Dear design office,

We run drying, degassing and filtering plant, and our customers keep asking for a vacuum source that tolerates wet gas. Please design a water ring vacuum pump unit, complete with its electric motor and separator tank. We expect to sell about 150 a year. It is a middle-priced product: it must not look or last cheap, but nobody pays extra for refinement.

It has to draw at least 3,500 L/min at 10 kPa absolute on a 50 Hz supply, and work anywhere from 4 to 40 kPa, round the clock. Supplies are 200 V three-phase, 50 or 60 Hz, and the circuits take motors up to 18.5 kW. Fresh water comes at 15 °C and is metered; 40 L/min is the most we will accept. The gas is damp air with some fibres and grit.

The unit stands on a rough concrete floor in unheated sheds. It gets 2.0 by 1.0 m of floor and 1.0 m of height, and our hoists lift 500 kg. Site pipes are 2 inch suction, 3 inch exhaust, 2 inch overflow and 1 inch water, all with ISO 228 threads.

When the pump stops, or the power fails, no water may run back into the process. One person must be able to drain the unit before frost. Our fitters must be able to renew the shaft seals on site with hand tools, leaving the pump in place. The drive between motor and pump must be guarded.

Our works has machining, grinding, sheet metal, welding and painting. Within reach are foundries for iron, bronze and aluminium, a forge, plastic and rubber moulders, metal spinners, platers and the usual stockists.

Regards,
Purchasing, process equipment

---

## What the vacuum range asks of the ring

At 4 kPa the pump compresses 25 times; at 40 kPa only 2.5 times. The same ports must serve both.

- **Water temperature.** 15 kW into 40 L/min warms the water by 15,000 / (0.667 × 4,186) = 5.4 K, to about 20 °C. Its vapour pressure is then about 2.4 kPa, so 4 kPa is within reach. At 10 kPa vapour takes a quarter of the swept volume, so I want about 5,000 L/min swept at 50 Hz.
- **Power.** At 40 kPa and 60 Hz the ideal work is 40 kPa × 0.105 m³/s × ln(101/40) = 3.9 kW. A water ring turns roughly a third of its power into gas work, so about 12 kW. A 15 kW motor fits the circuit.
- **Torque.** 15,000 W / 152 rad/s = 99 N·m at 1,450 rpm.
- **Side load.** At 40 kPa the first stage has up to 60 kPa across it: 0.06 × 224 × 162.5 = 2.2 kN on the rotor.

## Choices weighed

| Question | Taken | Rejected, and why |
|---|---|---|
| Stages | two, volumes 2.5 to 1 | One stage has 97 kPa across its end gaps at 4 kPa. Here the wide stage goes only from 4 to 10 kPa, so little leaks back |
| Speed | four-pole | Six-pole, 960 rpm: 11 m/s at the tips, ½ρu² = 63 kPa, too little to push gas out to atmosphere. Four-pole gives 17 m/s and 145 kPa |
| Drive | rubber tyre coupling | A belt could give one pump speed on both supplies, but an 80 mm radius pulley pulls the shaft sideways with at least 1.2 kN |
| Shaft seal | packing with water | Mechanical seals drip less, but the bearings must come off to change them |
| Tank | on the floor behind | On the bed's end it lengthens a 1.3 m casting by some 350 mm, for a part that needs no alignment |

## Two rings on one shaft

The impellers are 224 mm across with twelve blades, 162.5 and 64.5 mm wide. The cylinders are bored 270 mm and the shaft lies 21 mm above their centre. That leaves 2 mm over the blades at the top and 44 mm below. If the gas reaches to 10 mm inside the tips, the first stage sweeps (π(102² − 46²) − blades) × 162.5 = 3.6 L a turn: 5,200 L/min at 1,450 rpm and 6,300 at 1,750.

Each impeller runs 0.25 mm from the plates at its ends. A double-row ball bearing at the drive end fixes the rotor; a roller bearing at the far end lets the shaft grow. Cover, stuffing box and bearing case seat metal to metal, and a shim of 0.5 to 1.5 mm, picked after the rotor's float is measured, centres the rotor.

The first stage's side load acts 356 and 470 mm from the bearings and by itself bends the shaft with about 440 N·m: 50 MPa on the 45 mm left under the keyway. Torque gives 19 MPa on the 30 mm left at the coupling's keyway. That the shaft lasts round the clock isn't shown yet: the second stage pushes the same way, and fatigue at the wet keyways has to be worked out.

The discharge ports open late, after the cells have shrunk 2.4 and 3.1 times. Under shallow vacuum that is too much for the second stage, so three 8 mm holes ahead of its port let gas out early.

## Keeping air out and water in

Each gland has eight 9.5 mm packing rings, with a lantern ring after the third. Its water is tapped from the top of the stage's own ring, by the blade tips, where it stands an estimated 1.1 bar above the gas. The ring throws grit there too, which would reach the packing: a strainer in this passage, or fresh water to the boxes' plugged G1/4 ports, must be settled before release. The gland nut has 6 mm of take-up. With nut, follower and slinger slid back, 42 mm is open for repacking through the bearing case's windows.

Left open, the windows would put the turning shaft within a hand's reach. Each has a screwed-on cover of 1.5 mm stainless sheet, with 8 mm holes to watch the drip through, so the glands are tightened only at standstill. The windows end 12 mm short of the hollow behind them: further out the case tapers, and a rolled cover would stand up to 10 mm off it instead of under 2 mm. The 16 mm hole in the top of each case faces the gland nut, which stands still. The 12 mm drain hole underneath faces the turning shaft, 83 − 22.5 = 60 mm in; ISO 13857 asks 80 mm for a round hole of that size, but only 20 mm for one of 10 mm, so it must be drilled 10 mm.

A light poppet in the suction line rests open by its own weight and is lifted 13.5 mm onto its seat by back flow. A strainer above it catches fibres. The gas pipes are at least 50 mm in bore: up to 54 m/s at 6,300 L/min, which at 10 kPa costs under 0.2 kPa of velocity head.

## Tank and water line

The tank is 350 mm across. Even with 6,300 L/min of air at the start of a pump-down, gas rises at only 1.1 m/s. The inlet enters 134 mm off centre, so the water whirls out. The overflow holds the level at the shaft's height, and tank water goes back to the pump to save fresh water. A slip coupling takes up 10 mm each way, since the tank stands on rough concrete.

## Making 150 a year

| Pieces | Material | Process, and what it asks |
|---|---|---|
| Bed | grey iron | sand cast, open below, 10 mm walls; motor and pump pads at one height for one milling setting |
| Side covers (two alike) | grey iron | cored, turned, milled, jig drilled; chambers open to the joint face |
| Cylinders, port and intermediate plates | grey iron | cast and turned; registers cut with the faces, ports with round corners |
| Stuffing boxes, bearing cases, gland nuts, valve bodies, elbow | grey iron | cast with draft; seats, bores and threads machined |
| Impellers; gland rings | phosphor bronze | impellers cast and broached; rings turned from tube |
| Shaft | stainless 420 | turned, keyways milled, seats and gland journals ground |
| Impeller nut, spacer, nut lock, poppet guide, window covers | stainless 304 | turned, or laser cut; the covers then rolled |
| Poppet | acetal | turned |
| Tank, guard, crossover | S235 | cut, rolled, spun or folded, then welded; openings cut in the flat |
| Motor blocks, tie rods | S235 | stock sections, sawn or turned |
| Gaskets, slingers | NBR | cut from sheet; moulded |

A solid bed of this size would weigh 260 kg, more than half the hoist's limit, hence the ribbed hollow.

Bought: motor, coupling (300 N·m, three times the torque), bearings, packing, gauge, valves, pipe fittings, fasteners and O-rings.

## Building it up along the shaft

1. Fit gaskets, port plates and stuffing boxes to the covers.
2. Starting from the drive-end cover, add the shaft with the first impeller and spacer, long cylinder, intermediate plates, second impeller, nut, short cylinder and far cover. Draw up eight M16 tie rods.
3. Pack the glands, fit the bearing cases, pick the shims, fit the bearings, screw on the window covers.
4. Set the motor on its blocks on the bed, bolt the pump down, align the motor to it, fit the guard.
5. Add check valve, pipes and, last, the tank, packed up until its flange meets the elbow.

## Check against the brief

| Target | Verdict |
|---|---|
| 3,500 L/min at 10 kPa, 50 Hz | To be tested; 5,200 L/min swept |
| 4 to 40 kPa, round the clock | To be tested |
| Motor up to 18.5 kW, 200 V | Met: 15 kW; power drawn to be tested |
| Fresh water 40 L/min | To be tested |
| 2.0 × 1.0 × 1.0 m | Met: 1,740 × 855 × 826 mm |
| 500 kg | Met: 453 kg |
| Site pipe threads | Met: G2 suction and overflow, G3 exhaust, G1 water |
| No water back into the process | **Missed for a slow back flow**, which passes the poppet without lifting it. The process valve must be shut and the line vented before a planned stop. Before release a light spring must hold the poppet shut whenever suction stops, in a power cut too; its force, and the suction pressure it costs at 4 kPa, have to be worked out and tested |
| Drained by one person | **Missed at the glands**: two cocks and a tank plug, with 3 mm weep holes from the chambers, serve the rest, but the gallery round each stuffing box has no outlet below shaft height. Each needs a drain at its lowest point; water left in the other gland passages and the level water pipes to be tested |
| Seals renewed in place | Not shown: 42 mm is open with the window covers off, but the lantern ring lies 55 mm deep and the last packing ring 84 mm, too deep for straight tools. Flexible hooks and jointed draw screws must be chosen and tried |
| Drive guarded | **Met in part**: the guard is 218 mm long and ends 2 mm from motor and bearing cover, where 210 mm would leave about 6 mm of shaft bare at each end; the bearing case windows are covered, but the 12 mm drain hole under each case leaves the shaft within a finger's reach. Before release it must be 10 mm |
| Middle price | Not costed |

The model still lacks the poppet spring, the gallery drains and the 10 mm drain holes. Two more points stay open. The discharge ports are small, about 680 and 410 mm², because they open late; their pressure loss at 40 kPa and 60 Hz, and what it adds to the motor's load, must be worked out. And at deep vacuum gas flows back through the relief holes, at an estimated cost of 0.5 kW, still to be measured.

design.py (build123d, millimetres) builds the pieces and their assembly, and ends with product, the parts list, where each made piece names the folder of its shop programs. Its other words: bodies: what moves as one, the first standing still; joins: how the copies of a body hold; joints: a tree, each at 0 in the pose drawn; stops: copies that meet at the end of a range; followers: pushed along until they touch; order: each copy with the way it comes from, and how far; show: about six seconds of the product at work; pushed: stays until it is moved on; yearly: how many are made in a year; spec: the ratings, loads, sizes and flows of such a product. Part 1 of 4:

FILE: design.py
"""Two-stage water ring vacuum pump unit: motor, coupling and pump on a cast bed, with a separator tank."""

from collections import namedtuple
from math import asin, atan2, copysign, cos, degrees, hypot, radians, sin, sqrt, tan

from build123d import *


Hole = namedtuple("Hole", "at along d depth pitch kind", defaults=(0, "drill"))  # kind: drill, flat, ream, pin (reamed to its floor) or sink
Pipe = namedtuple("Pipe", "name d pitch bore engage outer arm")  # ISO 228 pipe thread, and its malleable fittings
G14 = Pipe("G1/4", 13.157, 1.337, 8, 9, 19, 19)  # pipe threads are sealed with tape
G38 = Pipe("G3/8", 16.662, 1.337, 11, 10, 22, 23)
G1 = Pipe("G1", 33.249, 2.309, 26, 16, 42, 38)
G2 = Pipe("G2", 59.614, 2.309, 52, 24, 70, 58)
G3 = Pipe("G3", 87.884, 2.309, 80, 30, 100, 78)
PITCH = {4: 0.7, 6: 1, 8: 1.25, 10: 1.5, 12: 1.75, 16: 2, 20: 2.5}
HEXAGON = {8: (13, 5.3, 6.8), 10: (16, 6.4, 8.4), 12: (18, 7.5, 10.8), 16: (24, 10, 14.8)}  # flats, head, nut
SPRING_WASHER = {8: (8.1, 14.8, 2), 10: (10.2, 18.1, 2.2), 12: (12.2, 21.1, 2.5)}
UP, DOWN, RIGHT, LEFT, REAR, FRONT = (0, 0, 1), (0, 0, -1), (1, 0, 0), (-1, 0, 0), (0, 1, 0), (0, -1, 0)
DRAFT, EDGE, PLAY, CASING_PLAY = 1.5, 0.5, 0.06, 0.1  # of castings; chamfer of turned edges; off a spigot, and off those of the casing


def ring_of(radius, count, start=45, centre=(0, 0)):
    turns = [radians(start + 360 * k / count) for k in range(count)]
    return [(centre[0] + radius * cos(a), centre[1] + radius * sin(a)) for a in turns]


def tapped(places, z, along, d, depth):
    return [Hole((x, y, z), along, d, depth, PITCH[d]) for x, y in places]


def drilled(places, z, along, d, depth, kind="drill"):
    return [Hole((x, y, z), along, d, depth, 0, kind) for x, y in places]


# Layout
PAD_Z, BLOCK_H, MOTOR_H = 88, 54, 160
SHAFT_Z = PAD_Z + BLOCK_H + MOTOR_H
ECCENTRIC = 21  # the shaft lies above the casing's centre
CASING_Z = SHAFT_Z - ECCENTRIC
PUMP_X, MOTOR_X, GUARD_X = 421, -249, -151  # middle of the pump; the motor shaft's shoulder; middle of the guard
TANK_X, TANK_Y = 744, 378

# Casing. A section is a list of (diameter, z) or (diameter, z, corner radius); square corners without a radius are chamfered
CASING_D, CASING_BORE, SPIGOT = 290, 270, 3  # the spigot joints are put together with liquid sealant
CYLINDER_L, PLATE_RIM, MIDDLE_RIM = (169, 71), 8, 25
HALF_STACK = sum(CYLINDER_L) / 2 + PLATE_RIM + MIDDLE_RIM
FACE_X = (PUMP_X - HALF_STACK, PUMP_X + HALF_STACK)  # joint faces of the side covers
CYLINDER_X = (FACE_X[0] + PLATE_RIM, FACE_X[1] - PLATE_RIM - CYLINDER_L[1])
ROD_R, ROD_D, ROD_L, ROD_THREAD = 161, 16, 415, 30
RODS = ring_of(ROD_R, 8, 22.5)
TIE_ROD = [(0, -ROD_L / 2), (ROD_D - 2, -ROD_L / 2), (ROD_D, 1 - ROD_L / 2), (ROD_D, ROD_L / 2 - 1), (ROD_D - 2, ROD_L / 2), (0, ROD_L / 2)]
PLUG_SEAT = CASING_D / 2 - 1
PIN_D, PIN_L, PIN_OUT, PIN_AT = 4, 12, 4, (0, -(CASING_D + CASING_BORE) / 4)  # a pin in each end of a cylinder sets the angle of the plate there
pin_hole = lambda z: drilled([PIN_AT], z, UP, PIN_D + 0.2, PIN_OUT + 0.5)
NAMEPLATE_W, NAMEPLATE_ARC, NAMEPLATE_T, NAMEPLATE_RISE = 90, 22, 0.8, 44

# Pipe flanges, JIS B2290 50A
FLANGE_D, FLANGE_PCD, FLANGE_T, WELD_FLANGE_T, FLANGE_HOLE, GAS_BORE = 120, 100, 14, 15, 10, 50
FLANGE_BOLTS = ring_of(FLANGE_PCD / 2, 4)
GASKET_T, GASKET_GAP = 2, 1.5  # free and squeezed
SPOT_D, SPOT_DEPTH, SPOT_W = 80, 1.5, 6  # scallops that a disc cutter leaves as bolt seats behind a cast flange
SPOTS = ring_of(SPOT_D, 4)


def flange_holes(face):
    return [Hole(tuple(face.from_local_coords(place)), tuple(-face.z_dir), FLANGE_HOLE, FLANGE_T + SPOT_DEPTH) for place in FLANGE_BOLTS]


# Side cover: origin on the casing's axis in the joint face, y up, z outward
PARTING, COVER_BACK, BOSS_Z, BOSS_D = 36, 50, 67, 166
RECESS_D, RECESS_Z, COVER_BORE = 272, 4, 84
CHAMBER_R, HUB_R, UPPER_WALL, LOWER_WALL, CHANNEL_W = 126, 51, 24, 56, 16
NECK_Y, NECK_D, NECK_TOP, NECK_BEND_Y, NECK_BEND_R = 112, 68, 194, 120, 75
LUG_R, LUG_ROOT, LUG_TOP, LUG_SEAT_D = 18, 72, PARTING + 2, 33
FOOT_Y, FOOT_T, FOOT_IN, FOOT_OUT, FOOT_Z, FOOT_BOLT = PAD_Z - CASING_Z, 14, 88, 150, (18, 76), (125, 57)
FOOT_SEAT = (114, 42, 20)  # milled for the bolt: inner x, floor, width
WATER_Y, WATER_PAD_Z, WATER_BORE, OVAL_R, OVAL_EAR, OVAL_PITCH = -94, 60, 22, 26, 13, 76
GAUGE_Y, GAUGE_Z, SPARE_BOSS, EYE_SEAT = 179, 95, (44, 120, 152), 152  # spare boss: diameter, y, x of its face
CASE_SCREWS, BOX_SCREWS = ring_of(70, 4), ring_of(70, 2, 20)  # about the shaft
PLATE_SCREWS, PLATE_SCREW_SEAT, DOWEL_AT = [(0, 79), (18, -30), (-18, -30)], 52, (0, -120)
# The glands' water is tapped at the top of each ring, by the blades' tips, where it stands 1.1 bar (1.6 at 60 Hz) above the gas.
# A groove under the port plate and a hole through the cover lead it to a gallery round the stuffing box
FLUSH_TAP, FLUSH_AT, FLUSH_D, FLUSH_DEPTH, GALLERY_D, BORE_LEAD = (0, 128), (0, 94), 6, 4, 104, 2.5
GALLERY_Z = BOSS_Z - FLUSH_DEPTH
FLUSH_GROOVES = [(FLUSH_TAP, RECESS_Z + FLUSH_DEPTH, DOWN), ((0, ECCENTRIC + COVER_BORE / 2), GALLERY_Z, UP)]  # far end, floor, open side
OVAL_BOLTS = ring_of(OVAL_PITCH / 2, 2, 0)
NECK_FACES = [Plane((side * NECK_Y, NECK_TOP, PARTING), x_dir=UP, z_dir=REAR) for side in (1, -1)]
about_shaft = lambda places: [(x, y + ECCENTRIC) for x, y in places]
ROD_HOLES, ROD_SPOTS = drilled(RODS, LUG_TOP, DOWN, 17, 28), drilled(RODS, COVER_BACK, DOWN, LUG_SEAT_D, COVER_BACK - PARTING, "flat")
COVER_BACK_HOLES = [
    *drilled(PLATE_SCREWS, BOSS_Z, DOWN, 15, BOSS_Z - PLATE_SCREW_SEAT, "flat"), *drilled(PLATE_SCREWS, PLATE_SCREW_SEAT, DOWN, 9, 50)]
COVER_DOWEL = drilled([DOWEL_AT], RECESS_Z, UP, 8, 10, "ream")
COVER_JIG_HOLES = [
    *tapped(about_shaft(CASE_SCREWS), BOSS_Z, DOWN, 12, 18), *tapped(about_shaft(BOX_SCREWS), BOSS_Z, DOWN, 10, 16),
    *drilled([(0, WATER_Y)], WATER_PAD_Z, DOWN, WATER_BORE, 40), *tapped([(x, WATER_Y) for x, _ in OVAL_BOLTS], WATER_PAD_Z, DOWN, 10, 15),
    *[hole for plane in NECK_FACES for hole in flange_holes(plane)],
    *[Hole((side * FOOT_BOLT[0], FOOT_Y, FOOT_BOLT[1]), REAR, 14, FOOT_T + 2) for side in (1, -1)],
    Hole((0, EYE_SEAT, PARTING), FRONT, 12, 23, PITCH[12]), *drilled([FLUSH_AT], GALLERY_Z, DOWN, FLUSH_D, GALLERY_Z - RECESS_Z - FLUSH_DEPTH + 0.5),
    Hole((NECK_Y, GAUGE_Y, GAUGE_Z), DOWN, G14.d, 12, G14.pitch), Hole((NECK_Y, GAUGE_Y, GAUGE_Z), DOWN, 6, 40)]

# Port plates and intermediate plates
COVER_GASKET_T, PLATE_SPIGOT, PLATE_BORE, PORT_R, PORT_Y = 1, 3.2, 70, 80, -4
SUCTION_PORT, DISCHARGE_PORTS = (40, 145, 6), ((25, 72, 4), (25, 58, 4))  # degrees from the top, corner radius: the cells shrink 2.4 and 3.1 times before they open
FLARE, FLARE_DEPTH = 5, 7  # a discharge port widens toward its chamber
SPILL_R, SPILL_D, SPILL_ANGLES = 59, 8, range(70, 101, 15)  # relief holes ahead of the second stage's discharge port let the gas out early under a shallow vacuum
SPILLS = about_shaft([(SPILL_R * sin(radians(a)), SPILL_R * cos(radians(a))) for a in SPILL_ANGLES])
WATER_HOLES = ((-36, 14), (-100, 8))  # y, diameter: A lets the sealing water in by the hub; B takes some from the ring to its hub
WEEP_D, WEEPS, MIDDLE_WEEP = 3, [(36, -118), (-36, -118)], (0, -114)  # at the foot of each chamber, so that the cylinders' cocks drain it
DOWEL_SLOT, DOWEL_SLOT_DEPTH = (10, 8.05), 8  # radial: the spigot centres the plate, and the dowel only sets its angle
RUNNING_Z = -PLATE_RIM - SPIGOT
PORT_PLATE = [(0, RUNNING_Z), (CASING_BORE - CASING_PLAY, RUNNING_Z), (CASING_BORE - CASING_PLAY, -PLATE_RIM), (CASING_D, -PLATE_RIM),
              (CASING_D, 0), (RECESS_D - CASING_PLAY, 0), (RECESS_D - CASING_PLAY, PLATE_SPIGOT), (0, PLATE_SPIGOT)]
PORT_PLATE_HOLES = [[*tapped(PLATE_SCREWS, PLATE_SPIGOT, DOWN, 8, 17),
                     *drilled([(0, y)], PLATE_SPIGOT, DOWN, d, 15), *drilled([FLUSH_TAP], PLATE_SPIGOT, DOWN, FLUSH_D, 15),
                     *drilled(WEEPS, PLATE_SPIGOT, DOWN, WEEP_D, 15), *drilled(SPILLS * stage, PLATE_SPIGOT, DOWN, SPILL_D, 15),
                     *pin_hole(-PLATE_RIM)] for stage, (y, d) in enumerate(WATER_HOLES)]
MIDDLE_TOP, MIDDLE_FLOOR, MIDDLE_BORE, MIDDLE_POCKET_R, MIDDLE_WALL_END, MIDDLE_DOWEL = SPIGOT + MIDDLE_RIM, 11, 64, 120, -100, (0, 100)
MIDDLE_FACE = (MIDDLE_TOP - PLATE_SPIGOT, MIDDLE_TOP + SPIGOT)  # A has the recess, B the spigot
MIDDLE_PLATES = [[(0, 0), (CASING_BORE - CASING_PLAY, 0), (CASING_BORE - CASING_PLAY, SPIGOT), (CASING_D, SPIGOT), (CASING_D, MIDDLE_TOP),
                  (d, MIDDLE_TOP, 0), (d, z), (0, z)] for d, z in zip((CASING_BORE, CASING_BORE - CASING_PLAY), MIDDLE_FACE)]
BLEED_AT = (PLUG_SEAT, 0, SPIGOT + MIDDLE_RIM / 2)
MIDDLE_HOLES = [drilled([MIDDLE_DOWEL], z, DOWN, 8, 10, "ream") for z in MIDDLE_FACE]
BLEED_HOLES = [Hole(BLEED_AT, LEFT, G14.d, 12, G14.pitch), Hole(BLEED_AT, LEFT, 6, 28)]
MIDDLE_JIG_HOLES = [pin_hole(SPIGOT), [*pin_hole(SPIGOT), *drilled([(22, -48)], 0, UP, 4, MIDDLE_FLOOR + 1), *drilled([MIDDLE_WEEP], 0, UP, WEEP_D, MIDDLE_FLOOR + 1)]]
FACE_RING, RING_GROOVE, RING_DEPTH = (69, 4), (70, 80), 3  # O-ring V70 and its groove, JIS B2290
MIDDLE_GROOVE_Z = MIDDLE_TOP - SPIGOT - RING_DEPTH  # in plate A: its ring keeps the bleed air from the shaft's hole, and so from the first stage

# Impellers
IMPELLER_D, IMPELLER_HUB, IMPELLER_BORE, BLADES, BLADE_T, END_GAP = 224, 92, 50, 12, (7, 4), 0.25
IMPELLER_W = [length - 2 * (SPIGOT + END_GAP) for length in CYLINDER_L]
IMPELLER_X = [x + SPIGOT + END_GAP for x in CYLINDER_X]
KEY_W, KEY_H, KEY_DEPTH, HUB_KEYWAY, SHIM_T, LOCK_T = 10, 8, 5, 3.3, 0.5, 1  # keys DIN 6885
SPACER_D, SPACER_L = 62, IMPELLER_X[1] - SHIM_T - IMPELLER_X[0] - IMPELLER_W[0]
SPACER = [(IMPELLER_BORE, 0), (SPACER_D, 0), (SPACER_D, SPACER_L), (IMPELLER_BORE, SPACER_L)]
NUT_THREAD, NUT_D, NUT_FLATS, NUT_L, FINE = 48, 66, 60, 18, 1.5
NUT_X = IMPELLER_X[1] + IMPELLER_W[1] + LOCK_T
IMPELLER_NUT = [(NUT_THREAD, 0), (NUT_D, 0), (NUT_D, NUT_L), (NUT_THREAD, NUT_L)]

# Glands: origin on the shaft's axis in the cover's joint face, z outward
GLAND_SHAFT, PACKING, PACKED, RINGS, INNER_RINGS, LANTERN_L, COLLAR_L = 45, 9.5, 8.5, 8, 3, 11, 7  # the gland squeezes each ring from 9.5 to 8.5
BOX_BORE = GLAND_SHAFT + 2 * PACKING
BOX_FACE, BOX_REGISTER, BOX_FLOOR, BOX_END = 99, 110, 44, 143  # the box locates the rotor, so it seats metal to metal on the cover, with liquid sealant
BOX_RING, BOX_GROOVE_D, BOX_GROOVE_Z, GROOVE_W = (79.4, 3.1), 79, 48, 4.15  # O-ring G80, between the gallery and the vacuum
GLAND_THREAD, GLAND_PITCH, GLAND_THREAD_Z, GLAND_RELIEF_D, BOX_SCREW_SEAT, BOX_PLUG_Z = 80, 2, 119, 77, 84, 82
STUFFING_BOX = [(47, BOX_FLOOR - 6), (COVER_BORE - PLAY, BOX_FLOOR - 6), (COVER_BORE - PLAY, BOX_GROOVE_Z), (BOX_GROOVE_D, BOX_GROOVE_Z),
                (BOX_GROOVE_D, BOX_GROOVE_Z + GROOVE_W), (COVER_BORE - PLAY, BOX_GROOVE_Z + GROOVE_W), (COVER_BORE - PLAY, BOSS_Z), (BOSS_D, BOSS_Z), (BOSS_D, BOX_FACE),
                (BOX_REGISTER - PLAY, BOX_FACE), (BOX_REGISTER - PLAY, BOX_FACE + 4), (86, BOX_FACE + 4), (86, GLAND_THREAD_Z - 4),
                (GLAND_RELIEF_D, GLAND_THREAD_Z - 4), (GLAND_RELIEF_D, GLAND_THREAD_Z), (GLAND_THREAD, GLAND_THREAD_Z), (GLAND_THREAD, BOX_END),
                (BOX_BORE, BOX_END), (BOX_BORE, BOX_FLOOR), (47, BOX_FLOOR)]
BOX_FACE_HOLES = [*drilled(CASE_SCREWS, BOX_FACE, DOWN, 13.5, 33), *drilled(BOX_SCREWS, BOX_FACE, DOWN, 18, BOX_FACE - BOX_SCREW_SEAT, "flat"),
                  *drilled(BOX_SCREWS, BOX_SCREW_SEAT, DOWN, 11, 18)]
BOX_WATER_HOLES = [*[Hole((side * BOSS_D / 2, 0, BOX_PLUG_Z), (-side, 0, 0), *size) for side in (1, -1) for size in ((G14.d, 13, G14.pitch), (8, 53))],
                   *drilled([((COVER_BORE + GALLERY_D) / 4, 0)], BOSS_Z, UP, FLUSH_D, BOX_PLUG_Z - BOSS_Z)]  # from the gallery to the lantern ring
LANTERN_Z = BOX_FLOOR + COLLAR_L + INNER_RINGS * PACKED
PACKING_Z = [BOX_FLOOR + COLLAR_L + k * PACKED + LANTERN_L * (k >= INNER_RINGS) for k in range(RINGS)]
RING_D, RING_BORE, FOLLOWER_Z = BOX_BORE - 0.2, GLAND_SHAFT + 1, PACKING_Z[-1] + PACKED
GLAND_COLLAR = [(RING_BORE, 0), (RING_D, 0), (RING_D, COLLAR_L), (RING_BORE, COLLAR_L)]
LANTERN_WAIST = 60
LANTERN = [(RING_BORE + 1, 0), (RING_D, 0), (RING_D, 2.5), (LANTERN_WAIST, 2.5), (LANTERN_WAIST, LANTERN_L - 2.5), (RING_D, LANTERN_L - 2.5), (RING_D, LANTERN_L), (RING_BORE + 1, LANTERN_L)]
LANTERN_HOLES = [*[Hole((x, y, LANTERN_L / 2), (-x, -y, 0), 4, 8) for x, y in ring_of(LANTERN_WAIST / 2, 4, 0)],
                 *tapped(ring_of(27, 2), LANTERN_L, DOWN, 4, LANTERN_L + 2)]  # two screws draw the ring out for repacking
GLAND_NUT_Z, GLAND_NUT_FLOOR, GLAND_NUT_END, GLAND_NUT_D, GLAND_RIBS, GLAND_SCREW_Z, TAKE_UP = 127, 155, 163, 98, 6, 133, 6
FOLLOWER = [(RING_BORE, FOLLOWER_Z), (RING_D, FOLLOWER_Z), (RING_D, BOX_END + TAKE_UP), (74, BOX_END + TAKE_UP), (74, GLAND_NUT_FLOOR), (RING_BORE, GLAND_NUT_FLOOR)]
GLAND_NUT = [(GLAND_THREAD, GLAND_NUT_Z), (GLAND_NUT_D - 2, GLAND_NUT_Z), (GLAND_NUT_D, GLAND_NUT_END), (52, GLAND_NUT_END, 0), (52, GLAND_NUT_FLOOR),
             (GLAND_THREAD + 1, GLAND_NUT_FLOOR), (GLAND_THREAD + 1, GLAND_NUT_FLOOR - 4), (GLAND_THREAD, GLAND_NUT_FLOOR - 4)]
GLAND_NUT_HOLES = [Hole((x, y, GLAND_SCREW_Z), (-x, -y, 0), 6, 12, PITCH[6]) for x, y in ring_of(GLAND_NUT_D / 2, 2, 0)]
GLAND_SCREW_L, TIP_D, TIP_OUT = 10, 2.9, 1.4  # the set screws bear on the box's thread with brass tips
SLINGER_Z, SLINGER_D, SLINGER_W = 195, 62, 8
GLAND_TRAVEL = [-TAKE_UP, SLINGER_Z - SLINGER_W / 2 - GLAND_NUT_END]  # from the follower's stop, off the thread, to the slinger
GLAND_RANGE = [360 * travel / GLAND_PITCH for travel in GLAND_TRAVEL]

# Bearing cases, on the same origin
WINDOW_Z, WINDOW_END, WINDOW_H, WINDOW_R, CASE_NOSE_D, CASE_END = (117, 229), 217, 120, 20, 114, 274  # the hollow runs on behind the window's end
WINDOW_COVER_T, WINDOW_COVER_Z, WINDOW_COVER_ARC, WINDOW_SCREW_Z = 1.5, (105, 221), 140, 163
WINDOW_SCREWS = ring_of(1, 2, 64) + ring_of(1, 2, 116)  # directions; nearer the window the holes would break out of its edge
WINDOW_COVER_HOLES = [Hole((x, y, z), (-x, -y, 0), d, 4, 0, "flat")
                      for d, turns, heights in ((6.6, (6, 134), (WINDOW_SCREW_Z,)), (8, range(28, 113, 14), range(123, 204, 16)))
                      for turn in turns for x, y in ring_of(BOSS_D / 2 + WINDOW_COVER_T, 1, turn) for z in heights]
BEARING_BORE, BEARING_D, BEARING_W, BEARING_Z, SHOULDER_Z = 40, 90, (36.5, 23), 245, 239  # 5308 and NU308
CAP_SCREWS, CAP_EAR, CAP_TOP, CUP_Z, CUP_SEAT = ring_of(57, 2, 90), 10, 291, 239, 72
WALL_Z, WALL_PLAY, CAP_WALL_Z, COUPLING_SEAT, BEARING_SHIM = SHOULDER_Z - 1, 0.6, (300, 308), 35, (40.1, 50, 1)
GREASE_GROOVES, GREASE_DEPTH = ((2.5, 1), (-1, -2.5)), 2  # their flanks, from the middle of a wall


def labyrinth(shaft, low, high):
    """A wall's close bore round the shaft, from high to low; its two grooves fill with grease and seal it"""
    bore, middle = shaft + WALL_PLAY, (low + high) / 2
    grooves = [(bore + 2 * deep, middle + z, 0) for a, b in GREASE_GROOVES for deep, z in ((0, a), (GREASE_DEPTH, a), (GREASE_DEPTH, b), (0, b))]
    return [(bore, high, 0), *grooves, (bore, low, 0)]


CASE_OUTSIDE = [(BOSS_D, BOX_FACE, 0), (BOSS_D, 221, 30), (CASE_NOSE_D, 243, 5), (CASE_NOSE_D, CASE_END, 0)]
CASE_HOLLOW = [(104, WINDOW_Z[1], 10), (140, 213, 20), (140, WINDOW_Z[0])]
BEARING_CASE = [(BOX_REGISTER, BOX_FACE), *CASE_OUTSIDE, (BEARING_D, CASE_END), (BEARING_D, BEARING_Z), (78, BEARING_Z), (78, WALL_Z),
                *labyrinth(GLAND_SHAFT, WINDOW_Z[1], WALL_Z), *CASE_HOLLOW, (BOX_REGISTER, WINDOW_Z[0], 0)]

CASE_HOLES = [*drilled(CASE_SCREWS, BOX_FACE, UP, 13.5, 19), *tapped(CAP_SCREWS, CASE_END, DOWN, 8, 14),
              *[Hole((x * BOSS_D / 2, y * BOSS_D / 2, WINDOW_SCREW_Z), (-x, -y, 0), 6, 14, PITCH[6]) for x, y in WINDOW_SCREWS],
              Hole((0, CUP_SEAT, CUP_Z), FRONT, G14.d, 11, G14.pitch), Hole((0, CUP_SEAT, CUP_Z), FRONT, 5, 35),
              Hole((0, BOSS_D / 2, 138), FRONT, 16, 15), Hole((0, -BOSS_D / 2, 175), REAR, 12, 15)]  # the last drains the gland's drip
SHIM_Z = BEARING_Z - BEARING_SHIM[2]  # the rotor's float is measured in the closed casing, and this shim picked from 0.5 to 1.5 to centre it
BEARING_SPACER = [(BEARING_BORE + PLAY, SHOULDER_Z), (52, SHOULDER_Z), (52, SHIM_Z), (BEARING_BORE + PLAY, SHIM_Z)]
BEARING_END = [BEARING_Z + w for w in BEARING_W]
CAP_GAPS = (0.2, 0)  # cover A stands off its case, so that it clamps the locating bearing
CAPS = [[(BEARING_D, CASE_END), (CASE_NOSE_D, CASE_END), (CASE_NOSE_D - 1, CAP_TOP, 2), (88, CAP_TOP, 2), (87, CAP_WALL_Z[1], 3), *labyrinth(COUPLING_SEAT, *CAP_WALL_Z),
         (78, CAP_WALL_Z[0]), (78, BEARING_END[0] - CAP_GAPS[0]), (BEARING_D, BEARING_END[0] - CAP_GAPS[0])],
        [(78, BEARING_END[1]), (BEARING_D - PLAY, BEARING_END[1]), (BEARING_D - PLAY, CASE_END), (CASE_NOSE_D, CASE_END), (CASE_NOSE_D - 1, CAP_TOP, 2),
         (88, CAP_TOP), (82, CAP_TOP + 3), (0, CAP_TOP + 3), (0, 284), (78, 284)]]
CAP_SCREW_SEAT = CAP_TOP - 8.5

CAP_HOLES = [*drilled(CAP_SCREWS, CAP_TOP, DOWN, 14, CAP_TOP - CAP_SCREW_SEAT, "flat"), *drilled(CAP_SCREWS, CAP_SCREW_SEAT, DOWN, 9, 10)]
TAB_WASHER_T, TAB_W, LOCK_NUT_L = 1.25, 6, 9

# Shaft: its z is the product's x
SHAFT_ENDS, COLLAR_D, RELIEF = (-135, FACE_X[1] + 280), 58, 3.15
SHOULDER_X = (FACE_X[0] - SHOULDER_Z, FACE_X[1] + SHOULDER_Z)
SEAT_END_X = (FACE_X[0] - BEARING_END[0] + 2, FACE_X[1] + BEARING_END[1] - 2)
THREAD_A_X, COLLAR_X, RELIEF_X, THREAD_END_X = FACE_X[0] - 294, IMPELLER_X[0] - SHIM_T, NUT_X - 5, NUT_X + NUT_L + 1
SHAFT_STEPS = [(COUPLING_SEAT - 0.02, THREAD_A_X), (BEARING_BORE, SEAT_END_X[0] - RELIEF), (37.6, SEAT_END_X[0]), (BEARING_BORE + 0.01, SHOULDER_X[0]),
               (GLAND_SHAFT, COLLAR_X - 16), (COLLAR_D, COLLAR_X), (IMPELLER_BORE - 0.03, RELIEF_X), (45.6, RELIEF_X + RELIEF), (NUT_THREAD, THREAD_END_X),
               (GLAND_SHAFT, SHOULDER_X[1]), (BEARING_BORE + 0.01, SEAT_END_X[1]), (37.6, SEAT_END_X[1] + RELIEF), (BEARING_BORE, SHAFT_ENDS[1])]  # diameter, up to x
SHAFT = [(0, SHAFT_ENDS[0]), *[(d, x) for (d, end), start in zip(SHAFT_STEPS, [SHAFT_ENDS[0], *[x for _, x in SHAFT_STEPS]]) for x in (start, end)], (0, SHAFT_ENDS[1])]
KEYS = [(SHAFT_ENDS[0] + 34, 60, COUPLING_SEAT), (IMPELLER_X[0] + IMPELLER_W[0] / 2, 110, IMPELLER_BORE), (IMPELLER_X[1] + 28, 45, IMPELLER_BORE)]  # middle, length, seat
TAB_FLOOR, LOCK_FLOOR = 17.5, 22.5
KEYWAYS = [*[(x, length, KEY_W, seat / 2 - KEY_DEPTH) for x, length, seat in KEYS], (THREAD_A_X + 5, 22, TAB_W, TAB_FLOOR),
           (NUT_X + 10, 30, TAB_W, LOCK_FLOOR), (SHAFT_ENDS[1] - 5, 22, TAB_W, TAB_FLOOR)]  # middle, length, width, floor

# Check valve: origin in the lower flange's face
BOWL_Z, BOWL_TOP, BOWL_D, BOWL_RIM_D, BOWL_FLOOR, BOWL_ROOM, BOWL_MOUTH, VALVE_NECK_D = 44, 122, 140, 146, 54, 120, 115, 72
VALVE_BOLTS, VALVE_EAR, VALVE_RIM_T, EAR_Z, RIB_T = ring_of(75, 4), 13, 13, 86, 8
POPPET_D, POPPET_Z, POPPET_H, POPPET_LIFT, GUIDE_D, GUIDE_T, GUIDE_BORE, GUIDE_TOP = 88, 66, 37, 13.5, 80, 2, 89, 102
SEAL_BORE, SEAL_CORD, SEAT_Z, SEAT_D, BODY_RING = 74.6, 5.7, 110, (94, 82), (109.4, 3.1)  # O-rings P75 and G110
BONNET_D, BONNET_TOP, TOP_FLANGE_D, TOP_FLANGE_T, SUCTION_H, SUCTION_D = 114, 182, 122, 10, 40, 78
FILTER_D, FILTER_T, FILTER_BORE, FILTER_SEAT = 65, 1, 58, BONNET_TOP - 1.1
BOWL_HOLLOW = [(BOWL_MOUTH, SEAT_Z - 2), (BOWL_ROOM, SEAT_Z - 6), (BOWL_ROOM, BOWL_FLOOR, 8), (GAS_BORE, BOWL_FLOOR, 5), (GAS_BORE, 0, 0)]
BOWL_OUTSIDE = [(FLANGE_D - 1, 0), (FLANGE_D, FLANGE_T), (VALVE_NECK_D, FLANGE_T, 3), (VALVE_NECK_D, BOWL_Z, 3), (BOWL_D - 3, BOWL_Z, 12),
                (BOWL_D, BOWL_TOP - VALVE_RIM_T), (BOWL_RIM_D - 1, BOWL_TOP - VALVE_RIM_T, 1), (BOWL_RIM_D, BOWL_TOP)]
BOWL_LEAD = [(BOWL_MOUTH + 2, BOWL_TOP), (BOWL_MOUTH, BOWL_TOP - 2.5)]
BOWL = [*BOWL_OUTSIDE, *BOWL_LEAD, *BOWL_HOLLOW]
FLANGE_HOLES = drilled(FLANGE_BOLTS, 0, UP, FLANGE_HOLE, WELD_FLANGE_T + 1)
BOWL_HOLES = [*FLANGE_HOLES, *tapped(VALVE_BOLTS, BOWL_TOP, DOWN, 10, 18)]
GROOVE_Z, GROOVE_D = SEAT_Z + 3, 110
BONNET_OUTSIDE = [(BOWL_RIM_D, BOWL_TOP), (BOWL_RIM_D - 1, BOWL_TOP + VALVE_RIM_T, 1), (BONNET_D, BOWL_TOP + VALVE_RIM_T, 3),
                  (BONNET_D, BONNET_TOP - TOP_FLANGE_T, 2), (TOP_FLANGE_D, BONNET_TOP - TOP_FLANGE_T, 0), (TOP_FLANGE_D - 0.6, BONNET_TOP)]
BONNET_HOLLOW = [(FILTER_BORE, BONNET_TOP - 14), (SEAT_D[1], BONNET_TOP - 26)]
BONNET = [(SEAT_D[0], SEAT_Z), (BOWL_MOUTH - PLAY, SEAT_Z), (BOWL_MOUTH - PLAY, GROOVE_Z), (GROOVE_D, GROOVE_Z), (GROOVE_D, GROOVE_Z + GROOVE_W),
          (BOWL_MOUTH - PLAY, GROOVE_Z + GROOVE_W), (BOWL_MOUTH - PLAY, BOWL_TOP), *BONNET_OUTSIDE, (FILTER_D + 0.5, BONNET_TOP, 0), (FILTER_D + 0.5, FILTER_SEAT),
          (FILTER_BORE, FILTER_SEAT, 0), *BONNET_HOLLOW, (SEAT_D[1], SEAT_Z + 6)]
BONNET_HOLES = [*drilled(VALVE_BOLTS, BOWL_TOP, UP, 11, VALVE_RIM_T + 1), *tapped(FLANGE_BOLTS, BONNET_TOP, DOWN, 8, 15),
                *tapped(ring_of(66, 2, 0), BOWL_TOP, UP, 6, VALVE_RIM_T + 2)]  # the last two take screws that jack the bonnet off its O-ring
POPPET = [(70, 0), (POPPET_D, 0), (POPPET_D, POPPET_H - 5), (SEAL_BORE, POPPET_H - 5), (SEAL_BORE, POPPET_H), (0, POPPET_H), (0, POPPET_H - 14), (70, POPPET_H - 14)]
GUIDE_SCREWS = ring_of(24, 4)
POPPET_HOLES = tapped(GUIDE_SCREWS, POPPET_H, DOWN, 4, 10)
SUCTION_THREAD_Z, SUCTION_STEP = 12, 6
SUCTION_FLANGE = [(G2.bore, 0, 0), (TOP_FLANGE_D, 0), (TOP_FLANGE_D - 0.6, TOP_FLANGE_T, 1), (SUCTION_D + 1, TOP_FLANGE_T, 2), (SUCTION_D - 1, SUCTION_H),
                  (G2.d, SUCTION_H), (G2.d, SUCTION_THREAD_Z), (G2.d - G2.pitch, SUCTION_THREAD_Z, 0), (G2.d - G2.pitch, SUCTION_STEP), (G2.bore, SUCTION_STEP, 0)]
SUCTION_HOLES = drilled(FLANGE_BOLTS, 0, UP, 9, TOP_FLANGE_T + 1)

# Gas pipes
PIPE_D, PIPE_WALL, WELD_ELBOW_R, WELD_ELBOW_ARM = 60.3, 3.6, 76, 89
JOINT_Z, NECK_X = CASING_Z + NECK_TOP + GASKET_GAP, (FACE_X[0] - PARTING, FACE_X[1] + PARTING)
CROSSOVER_L = hypot(NECK_X[1] - NECK_X[0], 2 * NECK_Y) - 2 * WELD_ELBOW_ARM
CROSSOVER_TURN = -degrees(atan2(2 * NECK_Y, NECK_X[1] - NECK_X[0]))
ELBOW_RISE, ELBOW_REACH, ELBOW_R, ELBOW_D = 95, 80, 55, 62
ELBOW_FACES = [Plane((0, 0, 0), x_dir=RIGHT, z_dir=DOWN), Plane((0, ELBOW_REACH, ELBOW_RISE), x_dir=RIGHT, z_dir=REAR)]
ELBOW_HOLES = [hole for plane in ELBOW_FACES for hole in flange_holes(plane)]
OVAL_T, OVAL_BOSS, BLIND_T = 16, (46, 24), 10
OVAL_HOLES = [*drilled(OVAL_BOLTS, 0, UP, 11, OVAL_T + 1), Hole((0, 0, 0), UP, G1.d, OVAL_BOSS[1] + 5, G1.pitch)]

# Tank: origin on the floor
TANK_R, TANK_T, SHELL_Z, CROWN, DISH_R, KNUCKLE, TANK_H, SEAM = 175, 3, (160, 736), 62, 330, 12, 826, 0.5
FEED_Z, OVERFLOW_Z, SOCKET_IN, SOCKET_PLAY = CASING_Z + WATER_Y, SHAFT_Z + 30, 10, 0.08  # the overflow keeps the water level with the shaft
INLET_X, INLET_Z, INLET_Y, INLET_L = NECK_X[1] - TANK_X, JOINT_Z + ELBOW_RISE, NECK_Y + ELBOW_REACH + GASKET_GAP, 140
OPENINGS = [(G1.outer, 180, 0, FEED_Z), (G2.outer, 90, 0, OVERFLOW_Z), (PIPE_D, 270, INLET_X, INLET_Z)]  # pipe, direction, offset, height
LEG_W, LEG_T, LEG_L, LEG_TURNS = 40, 4, 220, (30, 150, 270)
SOLE_T, SOLE, SOLE_HOLE, SOLE_HOLE_D = 5, [(-42, -42), (62, -8), (-8, 62)], (-16, -16), 15  # packed up like the bed until the flanges meet, then held by M12 anchors

# Bed, motor and guard
BED_L, BED_W, DECK_Z, BED_WALL, BED_RIM, BED_RIM_H, BED_RIBS = 1312, 344, 80, 10, 7, 18, (-484, -240, 20, 300, 500)
BED_PADS = [(-BED_L / 2, -320, 92, PAD_Z), (-278, -28, 124, 85), (176, BED_L / 2, 84, PAD_Z)]  # from x, to x, inner y, top
GUARD_Z = BED_PADS[1][3]
ANCHOR_X, ANCHOR_Y, ANCHOR_R, ANCHOR_H, LIFT_X, LIFT_Z, LIFT_R = 416, 202, 26, 42, (-339, 289), 47, 25
TROUGH_X, TROUGH_W, TROUGH_Z = (75, 638), 130, 52
MOTOR_HOLES = [(MOTOR_X - 108 - k * 254, side * 127) for k in (0, 1) for side in (1, -1)]  # IEC 160L
MOTOR_FOOT_T, MOTOR_SHAFT_D, MOTOR_SHAFT_L, MOTOR_KEY_W, FRAME_R, FIN_R, BLOCK_W = 7, 42, 110, 12, 128, 160, 60
BLOCK_HOLES = drilled([(0, 0)], BLOCK_H, DOWN, 13, BLOCK_H + 0.5)
PUMP_HOLES = [(x, side * FOOT_BOLT[0]) for x in (FACE_X[0] - FOOT_BOLT[1], FACE_X[1] + FOOT_BOLT[1]) for side in (1, -1)]
GUARD_L, GUARD_T, GUARD_BEND, GUARD_NOTCH, STRAP, STRAP_T = 218, 2, 2, 27, (160, 40), 3
GUARD = [(156, 0), (130, 0), (130, 269), (70, 350), (0, 350)]  # y, z of the outside, from the foot to the top
GUARD_BOLTS = [(side * 86, 144) for side in (1, -1)]
STRAP_SCREWS, CLINCH_D = [(side * 60, 10) for side in (1, -1)], 5.4  # the strap is plug welded to the front half and screwed flush to the rear one
STRAP_HOLES = drilled(STRAP_SCREWS, STRAP_T, DOWN, 4.5, STRAP_T + 1, "sink")
GUARD_HOLES = [(GUARD_X + x, side * y) for x, y in GUARD_BOLTS for side in (1, -1)]
BED_TOP_HOLES = [*tapped(MOTOR_HOLES + PUMP_HOLES, PAD_Z, DOWN, 12, 22), *tapped(GUARD_HOLES, GUARD_Z, DOWN, 8, 18)]
LIFT_FACE = BED_W / 2 + BED_RIM + 1
ANCHOR_HOLES = drilled([(a * ANCHOR_X, b * ANCHOR_Y) for a in (1, -1) for b in (1, -1)], ANCHOR_H, DOWN, 22, ANCHOR_H + 1)
BED_JIG_HOLES = [*[Hole((x, side * LIFT_FACE, LIFT_Z), (0, -side, 0), 20, 26, PITCH[20]) for x in LIFT_X for side in (1, -1)],  # not spot faced
                 Hole((BED_L / 2 + 1, 0, TROUGH_Z + 8), LEFT, 12, 28)]  # the last drains the trough
COUPLING_X, HUB_GAP, HUB_L, HUB_D, HUB_FLANGE, TYRE_D, HUB_SCREW_Z = -150, 15, 65, 72, 150, 210, 64

# Small pipework
DRAIN_RISE, DRAIN_NIPPLE, GAUGE_NIPPLE, GAUGE_D, GAUGE_RISE = 35, 140, 75, 79, 58
STREET_L, WATER_REAR, RUN_L = 54, 244, 100  # behind the pump
VALVE_L, VALVE_LIFT, VALVE_LEAD, SHORT_NIPPLE = 64, 24, 4, 40
UNION_L, UNION_GAP, UNION_BORE = 90, 26, 36  # the plain pipe ends slip 10 each way in it, and lean 3 degrees
UNION_RING, UNION_GROOVE, UNION_RING_Z = (32, 4), (40, 5.5), 35  # bore and cord; diameter and width; from the middle
RUN_NIPPLE = [(G1.bore, 0, 0), (G1.d, 0, 0), (G1.d, RUN_L - 3), (G1.d - 2, RUN_L), (G1.bore, RUN_L, 0)]  # its plain end is bevelled to enter the ring
VALVE_SHUT = -360 * VALVE_LIFT / VALVE_LEAD


def broken(section):
    """The section with its square outside corners chamfered."""
    points = []
    for a, b, c in zip(section[-1:] + section[:-1], section, section[1:] + section[:1]):
        into, out = Vector((b[0] - a[0]) / 2, b[1] - a[1]), Vector((c[0] - b[0]) / 2, c[1] - b[1])
        if len(b) == 2 and b[0] and into.normalized().cross(out.normalized()).Z > 0.99999 and min(into.length, out.length) > 2 * EDGE:
            points += [(b[0] + 2 * v.X, b[1] + v.Y) for v in (into.normalized() * -EDGE, out.normalized() * EDGE)]
        else:
            points.append(b)
    return points


def turned(section, mode=Mode.ADD, sharp=False):
    """Revolves a section about z."""
    points = section if sharp else broken(section)
    with BuildSketch(mode=Mode.PRIVATE) as half:
        Polygon(*[(p[0] / 2, p[1]) for p in points], align=None)
        for d, z, radius in [p for p in points if len(p) == 3 and p[2]]:
            fillet(half.vertices().sort_by_distance((d / 2, z, 0))[0], radius)
    return revolve(Plane.XZ * half.sketch, Axis.Z, mode=mode)


def round_bar(d, start, end, plane=Plane.XY, mode=Mode.ADD):
    with Locations(plane.offset((start + end) / 2)):
        Cylinder(d / 2, abs(end - start), mode=mode)


def disc(d):
    return Face(Wire.make_circle(d / 2))


def hexagon(flats, start, end, plane=Plane.XY, mode=Mode.ADD):
    with BuildSketch(plane.offset(start), mode=Mode.PRIVATE) as outline:
        RegularPolygon(flats / 2, 6, major_radius=False)
    extrude(outline.sketch, end - start, mode=mode)


def drafted(outline, *reaches, draft=DRAFT, mode=Mode.ADD):
    """Extrudes an outline from where it is widest, with foundry draft."""
    for reach in reaches:
        for face in outline.faces():
            solid = Solid.extrude_taper(face, face.normal_at() * abs(reach), draft)
            add(solid if reach > 0 else solid.mirror(Plane(face)), mode=mode)


def tap_drill(hole):
    """Diameter and depth of the hole under a thread."""
    core = hole.d - hole.pitch
    return round(core, 1) if core < 13 else int(2 * core) / 2, hole.depth + 2.5 * hole.pitch


def drill(holes):
    """Cuts holes as the tools leave them; blind ones end in the drill's point."""
    for hole in holes:
        d, depth = tap_drill(hole) if hole.pitch else (hole.d - 0.2, hole.depth + 1) if hole.kind == "ream" else (hole.d, hole.depth)
        plane = Plane(hole.at, z_dir=hole.along)
        with BuildPart(mode=Mode.PRIVATE) as tool:
            round_bar(hole.d, -2, hole.depth)
            round_bar(d, 0, depth)
            if hole.kind != "flat":
                with Locations((0, 0, depth)):
                    Cone(d / 2, 0, 0.3 * d, align=(Align.CENTER, Align.CENTER, Align.MIN))
            if hole.kind == "sink":
                Cone(d, 0, d, align=(Align.CENTER, Align.CENTER, Align.MIN))
        add(plane * tool.part, mode=Mode.SUBTRACT)


def bend_path(rise, radius, reach):
    """A pipe's centre line: up z, then round a bend toward y."""
    with BuildLine(mode=Mode.PRIVATE) as path:
        FilletPolyline((0, 0, 0), (0, 0, rise), (0, reach, rise), radius=radius)
    return path.wire()


def piped(path, d, mode=Mode.ADD):
    add(Solid.sweep(Plane(path @ 0, z_dir=path % 0) * disc(d), path), mode=mode)


def cast_flange(plane, stock):
    """A pipe flange behind the plane, drafted along the plane's x."""
    reach = FLANGE_D / 2 + 1
    back, lean = -FLANGE_T - SPOT_DEPTH, reach * tan(radians(1.1))
    face = [(reach, stock - lean), (0, stock), (-reach, stock - lean)] if stock else [(reach, 0), (-reach, 0)]
    with BuildPart(mode=Mode.PRIVATE) as flange:
        with BuildSketch(Plane.XZ):
            Polygon((-reach, back + lean), (0, back), (reach, back + lean), *face, align=None)
        extrude(amount=reach, both=True)
        Cylinder(FLANGE_D / 2, 4 * FLANGE_T, mode=Mode.INTERSECT)
    add(plane * flange.part)


def bolt_seats(face):
    for place in SPOTS:
        round_bar(SPOT_D, -FLANGE_T - SPOT_W, -FLANGE_T, face.shift_origin(face.from_local_coords(place)), Mode.SUBTRACT)


def oval():
    with BuildSketch(mode=Mode.PRIVATE) as outline:
        lean = degrees(asin((OVAL_R - OVAL_EAR) / (OVAL_PITCH / 2)))
        Circle(OVAL_R)
        with Locations(*OVAL_BOLTS):
            Circle(OVAL_EAR)
        for a in (1, -1):
            flank = [(a * (x + r * sin(radians(lean))), r * cos(radians(lean))) for x, r in ((0, OVAL_R), (OVAL_PITCH / 2, OVAL_EAR))]
            Polygon(*[*[(x, -y) for x, y in flank], *flank[::-1]][::a], align=None)
    return outline.sketch


def eared(places, radius, d):
    """A circle with round-ended ears."""
    with BuildSketch(mode=Mode.PRIVATE) as outline:
        Circle(d / 2)
        for x, y in places:
            SlotCenterPoint((x / 2, y / 2), (x, y), 2 * radius)
    return outline.sketch


# ---------------------------------------------------------------- bed and guard

def bed_trough(wall):
    with BuildSketch(Plane.XZ, mode=Mode.PRIVATE) as side:
        Polygon((TROUGH_X[0], DECK_Z - wall), (TROUGH_X[1] + wall, TROUGH_Z - wall), (TROUGH_X[1] + wall + 1, DECK_Z + 1), (TROUGH_X[0], DECK_Z + 1), align=None)
    with BuildPart(mode=Mode.PRIVATE) as trough:
        with BuildSketch(Plane.XY.offset(DECK_Z + 1), mode=Mode.PRIVATE) as plan:
            with Locations((sum(TROUGH_X) / 2, 0)):
                RectangleRounded(TROUGH_X[1] - TROUGH_X[0] + 2 * wall, TROUGH_W + 2 * wall, 10 + wall)
        drafted(plan.sketch, -DECK_Z / 2, draft=5)
        extrude(side.sketch, TROUGH_W, both=True, mode=Mode.INTERSECT)
    return trough.part


def bed_bays():
    """The plan of the ribbed hollow underside"""
    walls = [-BED_L / 2 + BED_WALL / 2 + 2, *BED_RIBS, BED_L / 2 - BED_WALL / 2 - 2]
    with BuildSketch(mode=Mode.PRIVATE) as bays:
        for start, end in zip(walls, walls[1:]):
            with Locations(((start + end) / 2, 0)):
                RectangleRounded(end - start - BED_WALL + 2, BED_W - 2 * BED_WALL - 2, 10)
    return bays.sketch


def bed_hollow():
    with BuildPart() as hollow:
        drafted(bed_bays(), DECK_Z - BED_WALL)
        fillet(hollow.edges().group_by(Axis.Z)[-1], 4)
        add(bed_trough(BED_WALL), mode=Mode.SUBTRACT)
    return hollow.part

def bed_casting(stock=0):
    with BuildPart() as bed:
        with BuildSketch(mode=Mode.PRIVATE) as plan:
            RectangleRounded(BED_L, BED_W, 8)
        drafted(plan.sketch, DECK_Z)
        fillet(bed.edges().group_by(Axis.Z)[-1], 4)
        with BuildPart():
            for start, end, inner, top in BED_PADS:
                with BuildSketch(Plane.XY.offset(DECK_Z - 6), mode=Mode.PRIVATE) as pads:
                    with Locations(*[((start + end) / 2, side * (BED_W / 2 + inner + 10) / 2) for side in (1, -1)]):
                        RectangleRounded(end - start + 8, BED_W / 2 - inner + 18, 8)
                drafted(pads.sketch, top + stock - DECK_Z + 6, draft=12)
            drafted(plan.sketch, 2 * PAD_Z, mode=Mode.INTERSECT)
        with BuildSketch(mode=Mode.PRIVATE) as rim:
            RectangleRounded(BED_L + 2 * BED_RIM, BED_W + 2 * BED_RIM, 8)
        drafted(rim.sketch, BED_RIM_H)
        fillet(bed.edges().filter_by_position(Axis.Z, BED_RIM_H - 0.1, BED_RIM_H + 0.1).filter_by(lambda edge: edge.bounding_box().size.Z < 0.1), 3)
        for side in (1, -1):
            with BuildSketch(mode=Mode.PRIVATE) as lugs:
                with Locations(*[Location((a * ANCHOR_X, side * (ANCHOR_Y + ANCHOR_R - 30)), 90 - 90 * side) for a in (1, -1)]):
                    Trapezoid(2 * ANCHOR_R + 24, 60, 77)
                fillet(lugs.vertices().group_by(Axis.Y)[-1 if side > 0 else 0], ANCHOR_R - 1)
            with BuildPart() as anchors:
                drafted(lugs.sketch, ANCHOR_H)
                fillet(anchors.edges().group_by(Axis.Z)[-1], 3)
            with BuildSketch(Plane.XZ.offset(side * (LIFT_FACE - 14)), mode=Mode.PRIVATE) as bosses:
                with Locations(*[(x, (LIFT_Z + LIFT_R) / 2) for x in LIFT_X]):
                    Trapezoid(2 * LIFT_R + 8, LIFT_Z + LIFT_R, 87)
                fillet(bosses.vertices().group_by(Axis.Y)[-1], LIFT_R - 1)
            with BuildPart():
                extrude(bosses.sketch, side * 15)
                with BuildSketch(mode=Mode.PRIVATE) as faces:
                    Rectangle(BED_L, 2 * LIFT_FACE)
                drafted(faces.sketch, DECK_Z, mode=Mode.INTERSECT)
        add(bed_trough(0), mode=Mode.SUBTRACT)
    return bed.part


def make_bed():
    with BuildPart() as bed:
        add(bed_casting())
        add(bed_hollow(), mode=Mode.SUBTRACT)
        drill(ANCHOR_HOLES + BED_TOP_HOLES + BED_JIG_HOLES)
    return bed.part


def make_motor_block():
    with BuildPart() as block:
        Box(BLOCK_W, BLOCK_W, BLOCK_H, align=(Align.CENTER, Align.CENTER, Align.MIN))
        drill(BLOCK_HOLES)
    return block.part


def guard_inside(inset):
    """The end view of half the guard, so far inside its outer face."""
    with BuildSketch(Plane.YZ, mode=Mode.PRIVATE) as view:
        Polygon((-20, -20), (GUARD[1][0], -20), *GUARD[2:4], (-20, GUARD[4][1]), align=None)
        fillet([view.vertices().sort_by_distance((*p, 0))[0] for p in GUARD[2:4]], GUARD_BEND + GUARD_T)
        offset(amount=-inset)
        with Locations((0, 2 * GUARD_T)):
            Rectangle(400, 400, align=(Align.MIN, Align.MIN), mode=Mode.INTERSECT)
    return view.sketch


def make_guard_half():
    with BuildPart() as guard:
        extrude(guard_inside(0) - guard_inside(GUARD_T), GUARD_L / 2, both=True)
        with BuildSketch(Plane.YZ) as foot:
            with Locations((GUARD[1][0] + GUARD_BEND, GUARD_BEND + GUARD_T)):
                Circle(GUARD_BEND + GUARD_T)
                Circle(GUARD_BEND, mode=Mode.SUBTRACT)
                Rectangle(10, 10, align=(Align.MAX, Align.MAX), mode=Mode.INTERSECT)
            with Locations(GUARD[0]):
                Rectangle(GUARD[0][0] - GUARD[1][0] - GUARD_BEND, GUARD_T, align=(Align.MAX, Align.MIN))
        extrude(amount=GUARD_L / 2, both=True)
        drill(drilled(GUARD_BOLTS, 0, UP, 10, GUARD_T + 1) + drilled(STRAP_SCREWS, GUARD[4][1], DOWN, CLINCH_D, GUARD_T + 1))
    return guard.part


def make_guard_cheek():
    with BuildPart() as cheek:
        with BuildSketch():
            add(Plane.YZ.to_local_coords(guard_inside(GUARD_T)))
            with Locations((0, SHAFT_Z - GUARD_Z)):
                Circle(GUARD_NOTCH, mode=Mode.SUBTRACT)
        extrude(amount=GUARD_T)
    return cheek.part


def make_guard_strap(holes=STRAP_HOLES):
    with BuildPart() as strap:
        with BuildSketch():
            RectangleRounded(*STRAP, 3)
        extrude(amount=STRAP_T)
        drill(holes)
    return strap.part

# ---------------------------------------------------------------- casing

def neck_path(side, angle, top=NECK_TOP):
    with BuildLine(Plane.XY.offset(PARTING), mode=Mode.PRIVATE) as path:
        Line((side * NECK_Y, top), (side * NECK_Y, NECK_BEND_Y))
        JernArc((side * NECK_Y, NECK_BEND_Y), (0, -1), NECK_BEND_R, -side * angle)
    return Wire(path.line.edges())


def chambers(radius=CHAMBER_R, lower_wall=LOWER_WALL):
    """Suction and discharge chamber on either side of the dividing wall"""
    with BuildSketch(mode=Mode.PRIVATE) as rooms:
        Circle(radius)
        Rectangle(UPPER_WALL, 2 * radius, mode=Mode.SUBTRACT)
        with Locations((0, ECCENTRIC)):
            Circle(HUB_R, mode=Mode.SUBTRACT)
            Rectangle(lower_wall, 2 * radius, align=(Align.CENTER, Align.MAX), mode=Mode.SUBTRACT)
        fillet(rooms.vertices(), 8)
    return rooms.sketch


def channel():
    """Leads the sealing water from the oval flange up to the shaft"""
    with BuildSketch(mode=Mode.PRIVATE) as way:
        with Locations((0, WATER_Y / 2)):
            SlotCenterToCenter(-WATER_Y, CHANNEL_W, rotation=90)
        with Locations((0, WATER_Y)):
            Circle(WATER_BORE / 2 + 2)
    return way.sketch


def flush_groove(end):
    with BuildSketch(mode=Mode.PRIVATE) as groove:
        SlotCenterPoint((Vector(FLUSH_AT) + Vector(end)) / 2, end, FLUSH_D)
    return groove.sketch


def cover_lug():
    with BuildPart(mode=Mode.PRIVATE) as lug:
        with BuildSketch(Plane.XY.offset(PARTING), mode=Mode.PRIVATE) as ear:
            with Locations((0, ROD_R + LUG_R)):
                Trapezoid(LUG_ROOT, 44, 67, align=(Align.CENTER, Align.MAX))
            fillet(ear.vertices().group_by(Axis.Y)[-1], LUG_R)
        drafted(ear.sketch, LUG_TOP - PARTING, 3 - PARTING)
        with BuildSketch(Plane.YZ):  # the cheeks slope back to the casing
            Polygon((CASING_D / 2 - 4, 0), (ROD_R + 25, 0), (ROD_R + 25, PARTING - 1), align=None)
        extrude(amount=LUG_ROOT, both=True, mode=Mode.SUBTRACT)
        with BuildSketch(mode=Mode.PRIVATE) as pocket:
            with Locations((0, ROD_R + 10)):
                Rectangle(24, 44)
        drafted(pocket.sketch, 20, draft=3, mode=Mode.SUBTRACT)
    return lug.part


def cover_casting(stock=0):
    """The outside of a side cover, with stock on the faces that are machined."""
    parting = Plane.XY.offset(PARTING)
    with BuildPart() as cover:
        turned([(0, -stock), (CASING_D - 2 * stock / PARTING, -stock), (CASING_D + 2, PARTING), (CASING_D + 1, COVER_BACK, 10), (0, COVER_BACK)], sharp=True)
        with Locations((0, ECCENTRIC)):
            add(turned([(0, PARTING), (BOSS_D + 2, PARTING), (BOSS_D, BOSS_Z + stock), (0, BOSS_Z + stock)], Mode.PRIVATE, sharp=True))
        drafted(parting * Pos(0, WATER_Y) * oval(), WATER_PAD_Z + stock - PARTING)
        with PolarLocations(0, len(RODS), 22.5):
            add(cover_lug())
        for side, face in zip((1, -1), NECK_FACES):
            piped(neck_path(side, 75, NECK_TOP - 5), NECK_D)
            cast_flange(face, stock)
            with BuildSketch(parting, mode=Mode.PRIVATE) as leg:
                Polygon(*[(side * x, y) for x, y in ((FOOT_IN, FOOT_Y + 2), (FOOT_OUT - 4, FOOT_Y + 2), (FOOT_OUT - 24, -60), (FOOT_IN, -60))][::side], align=None)
            drafted(leg.sketch, 2, FOOT_Z[0] - PARTING)
            with BuildPart():
                with BuildSketch(parting, mode=Mode.PRIVATE) as foot:
                    with Locations((side * (FOOT_IN + FOOT_OUT) / 2, FOOT_Y + FOOT_T + SPOT_DEPTH)):
                        Rectangle(FOOT_OUT - FOOT_IN + 2, FOOT_T + SPOT_DEPTH + (stock or 2), align=(Align.CENTER, Align.MAX))
                drafted(foot.sketch, FOOT_Z[1] - PARTING, FOOT_Z[0] - PARTING)
                split(bisect_by=Plane((0, FOOT_Y - stock - 1 * bool(stock), 0), z_dir=REAR))
            with BuildPart():  # the gusset
                with BuildSketch(parting, mode=Mode.PRIVATE) as root:
                    with Locations((side * (FOOT_IN + 8), FOOT_Y + 4)):
                        Rectangle(12, 110, align=(Align.CENTER, Align.MIN))
                drafted(root.sketch, FOOT_Z[1] - PARTING - 2)
                split(bisect_by=Plane((0, FOOT_Y + FOOT_T, FOOT_Z[1] - 2), z_dir=(0, -0.3, -1)))
        round_bar(32, CHAMBER_R + 4, EYE_SEAT + stock, Plane((0, 0, PARTING), z_dir=REAR))
        round_bar(SPARE_BOSS[0], NECK_Y, SPARE_BOSS[2], Plane((0, SPARE_BOSS[1], PARTING), z_dir=RIGHT))
        drafted(parting * Pos(NECK_Y, GAUGE_Y) * disc(26), GAUGE_Z - PARTING)
    return cover.part


def cover_hollow(top=NECK_TOP):
    with BuildPart() as hollow:
        drafted(chambers(), PARTING - 1)
        drafted(channel(), PARTING - 8)
        for side in (1, -1):
            piped(neck_path(side, 45, top), GAS_BORE)
    return hollow.part
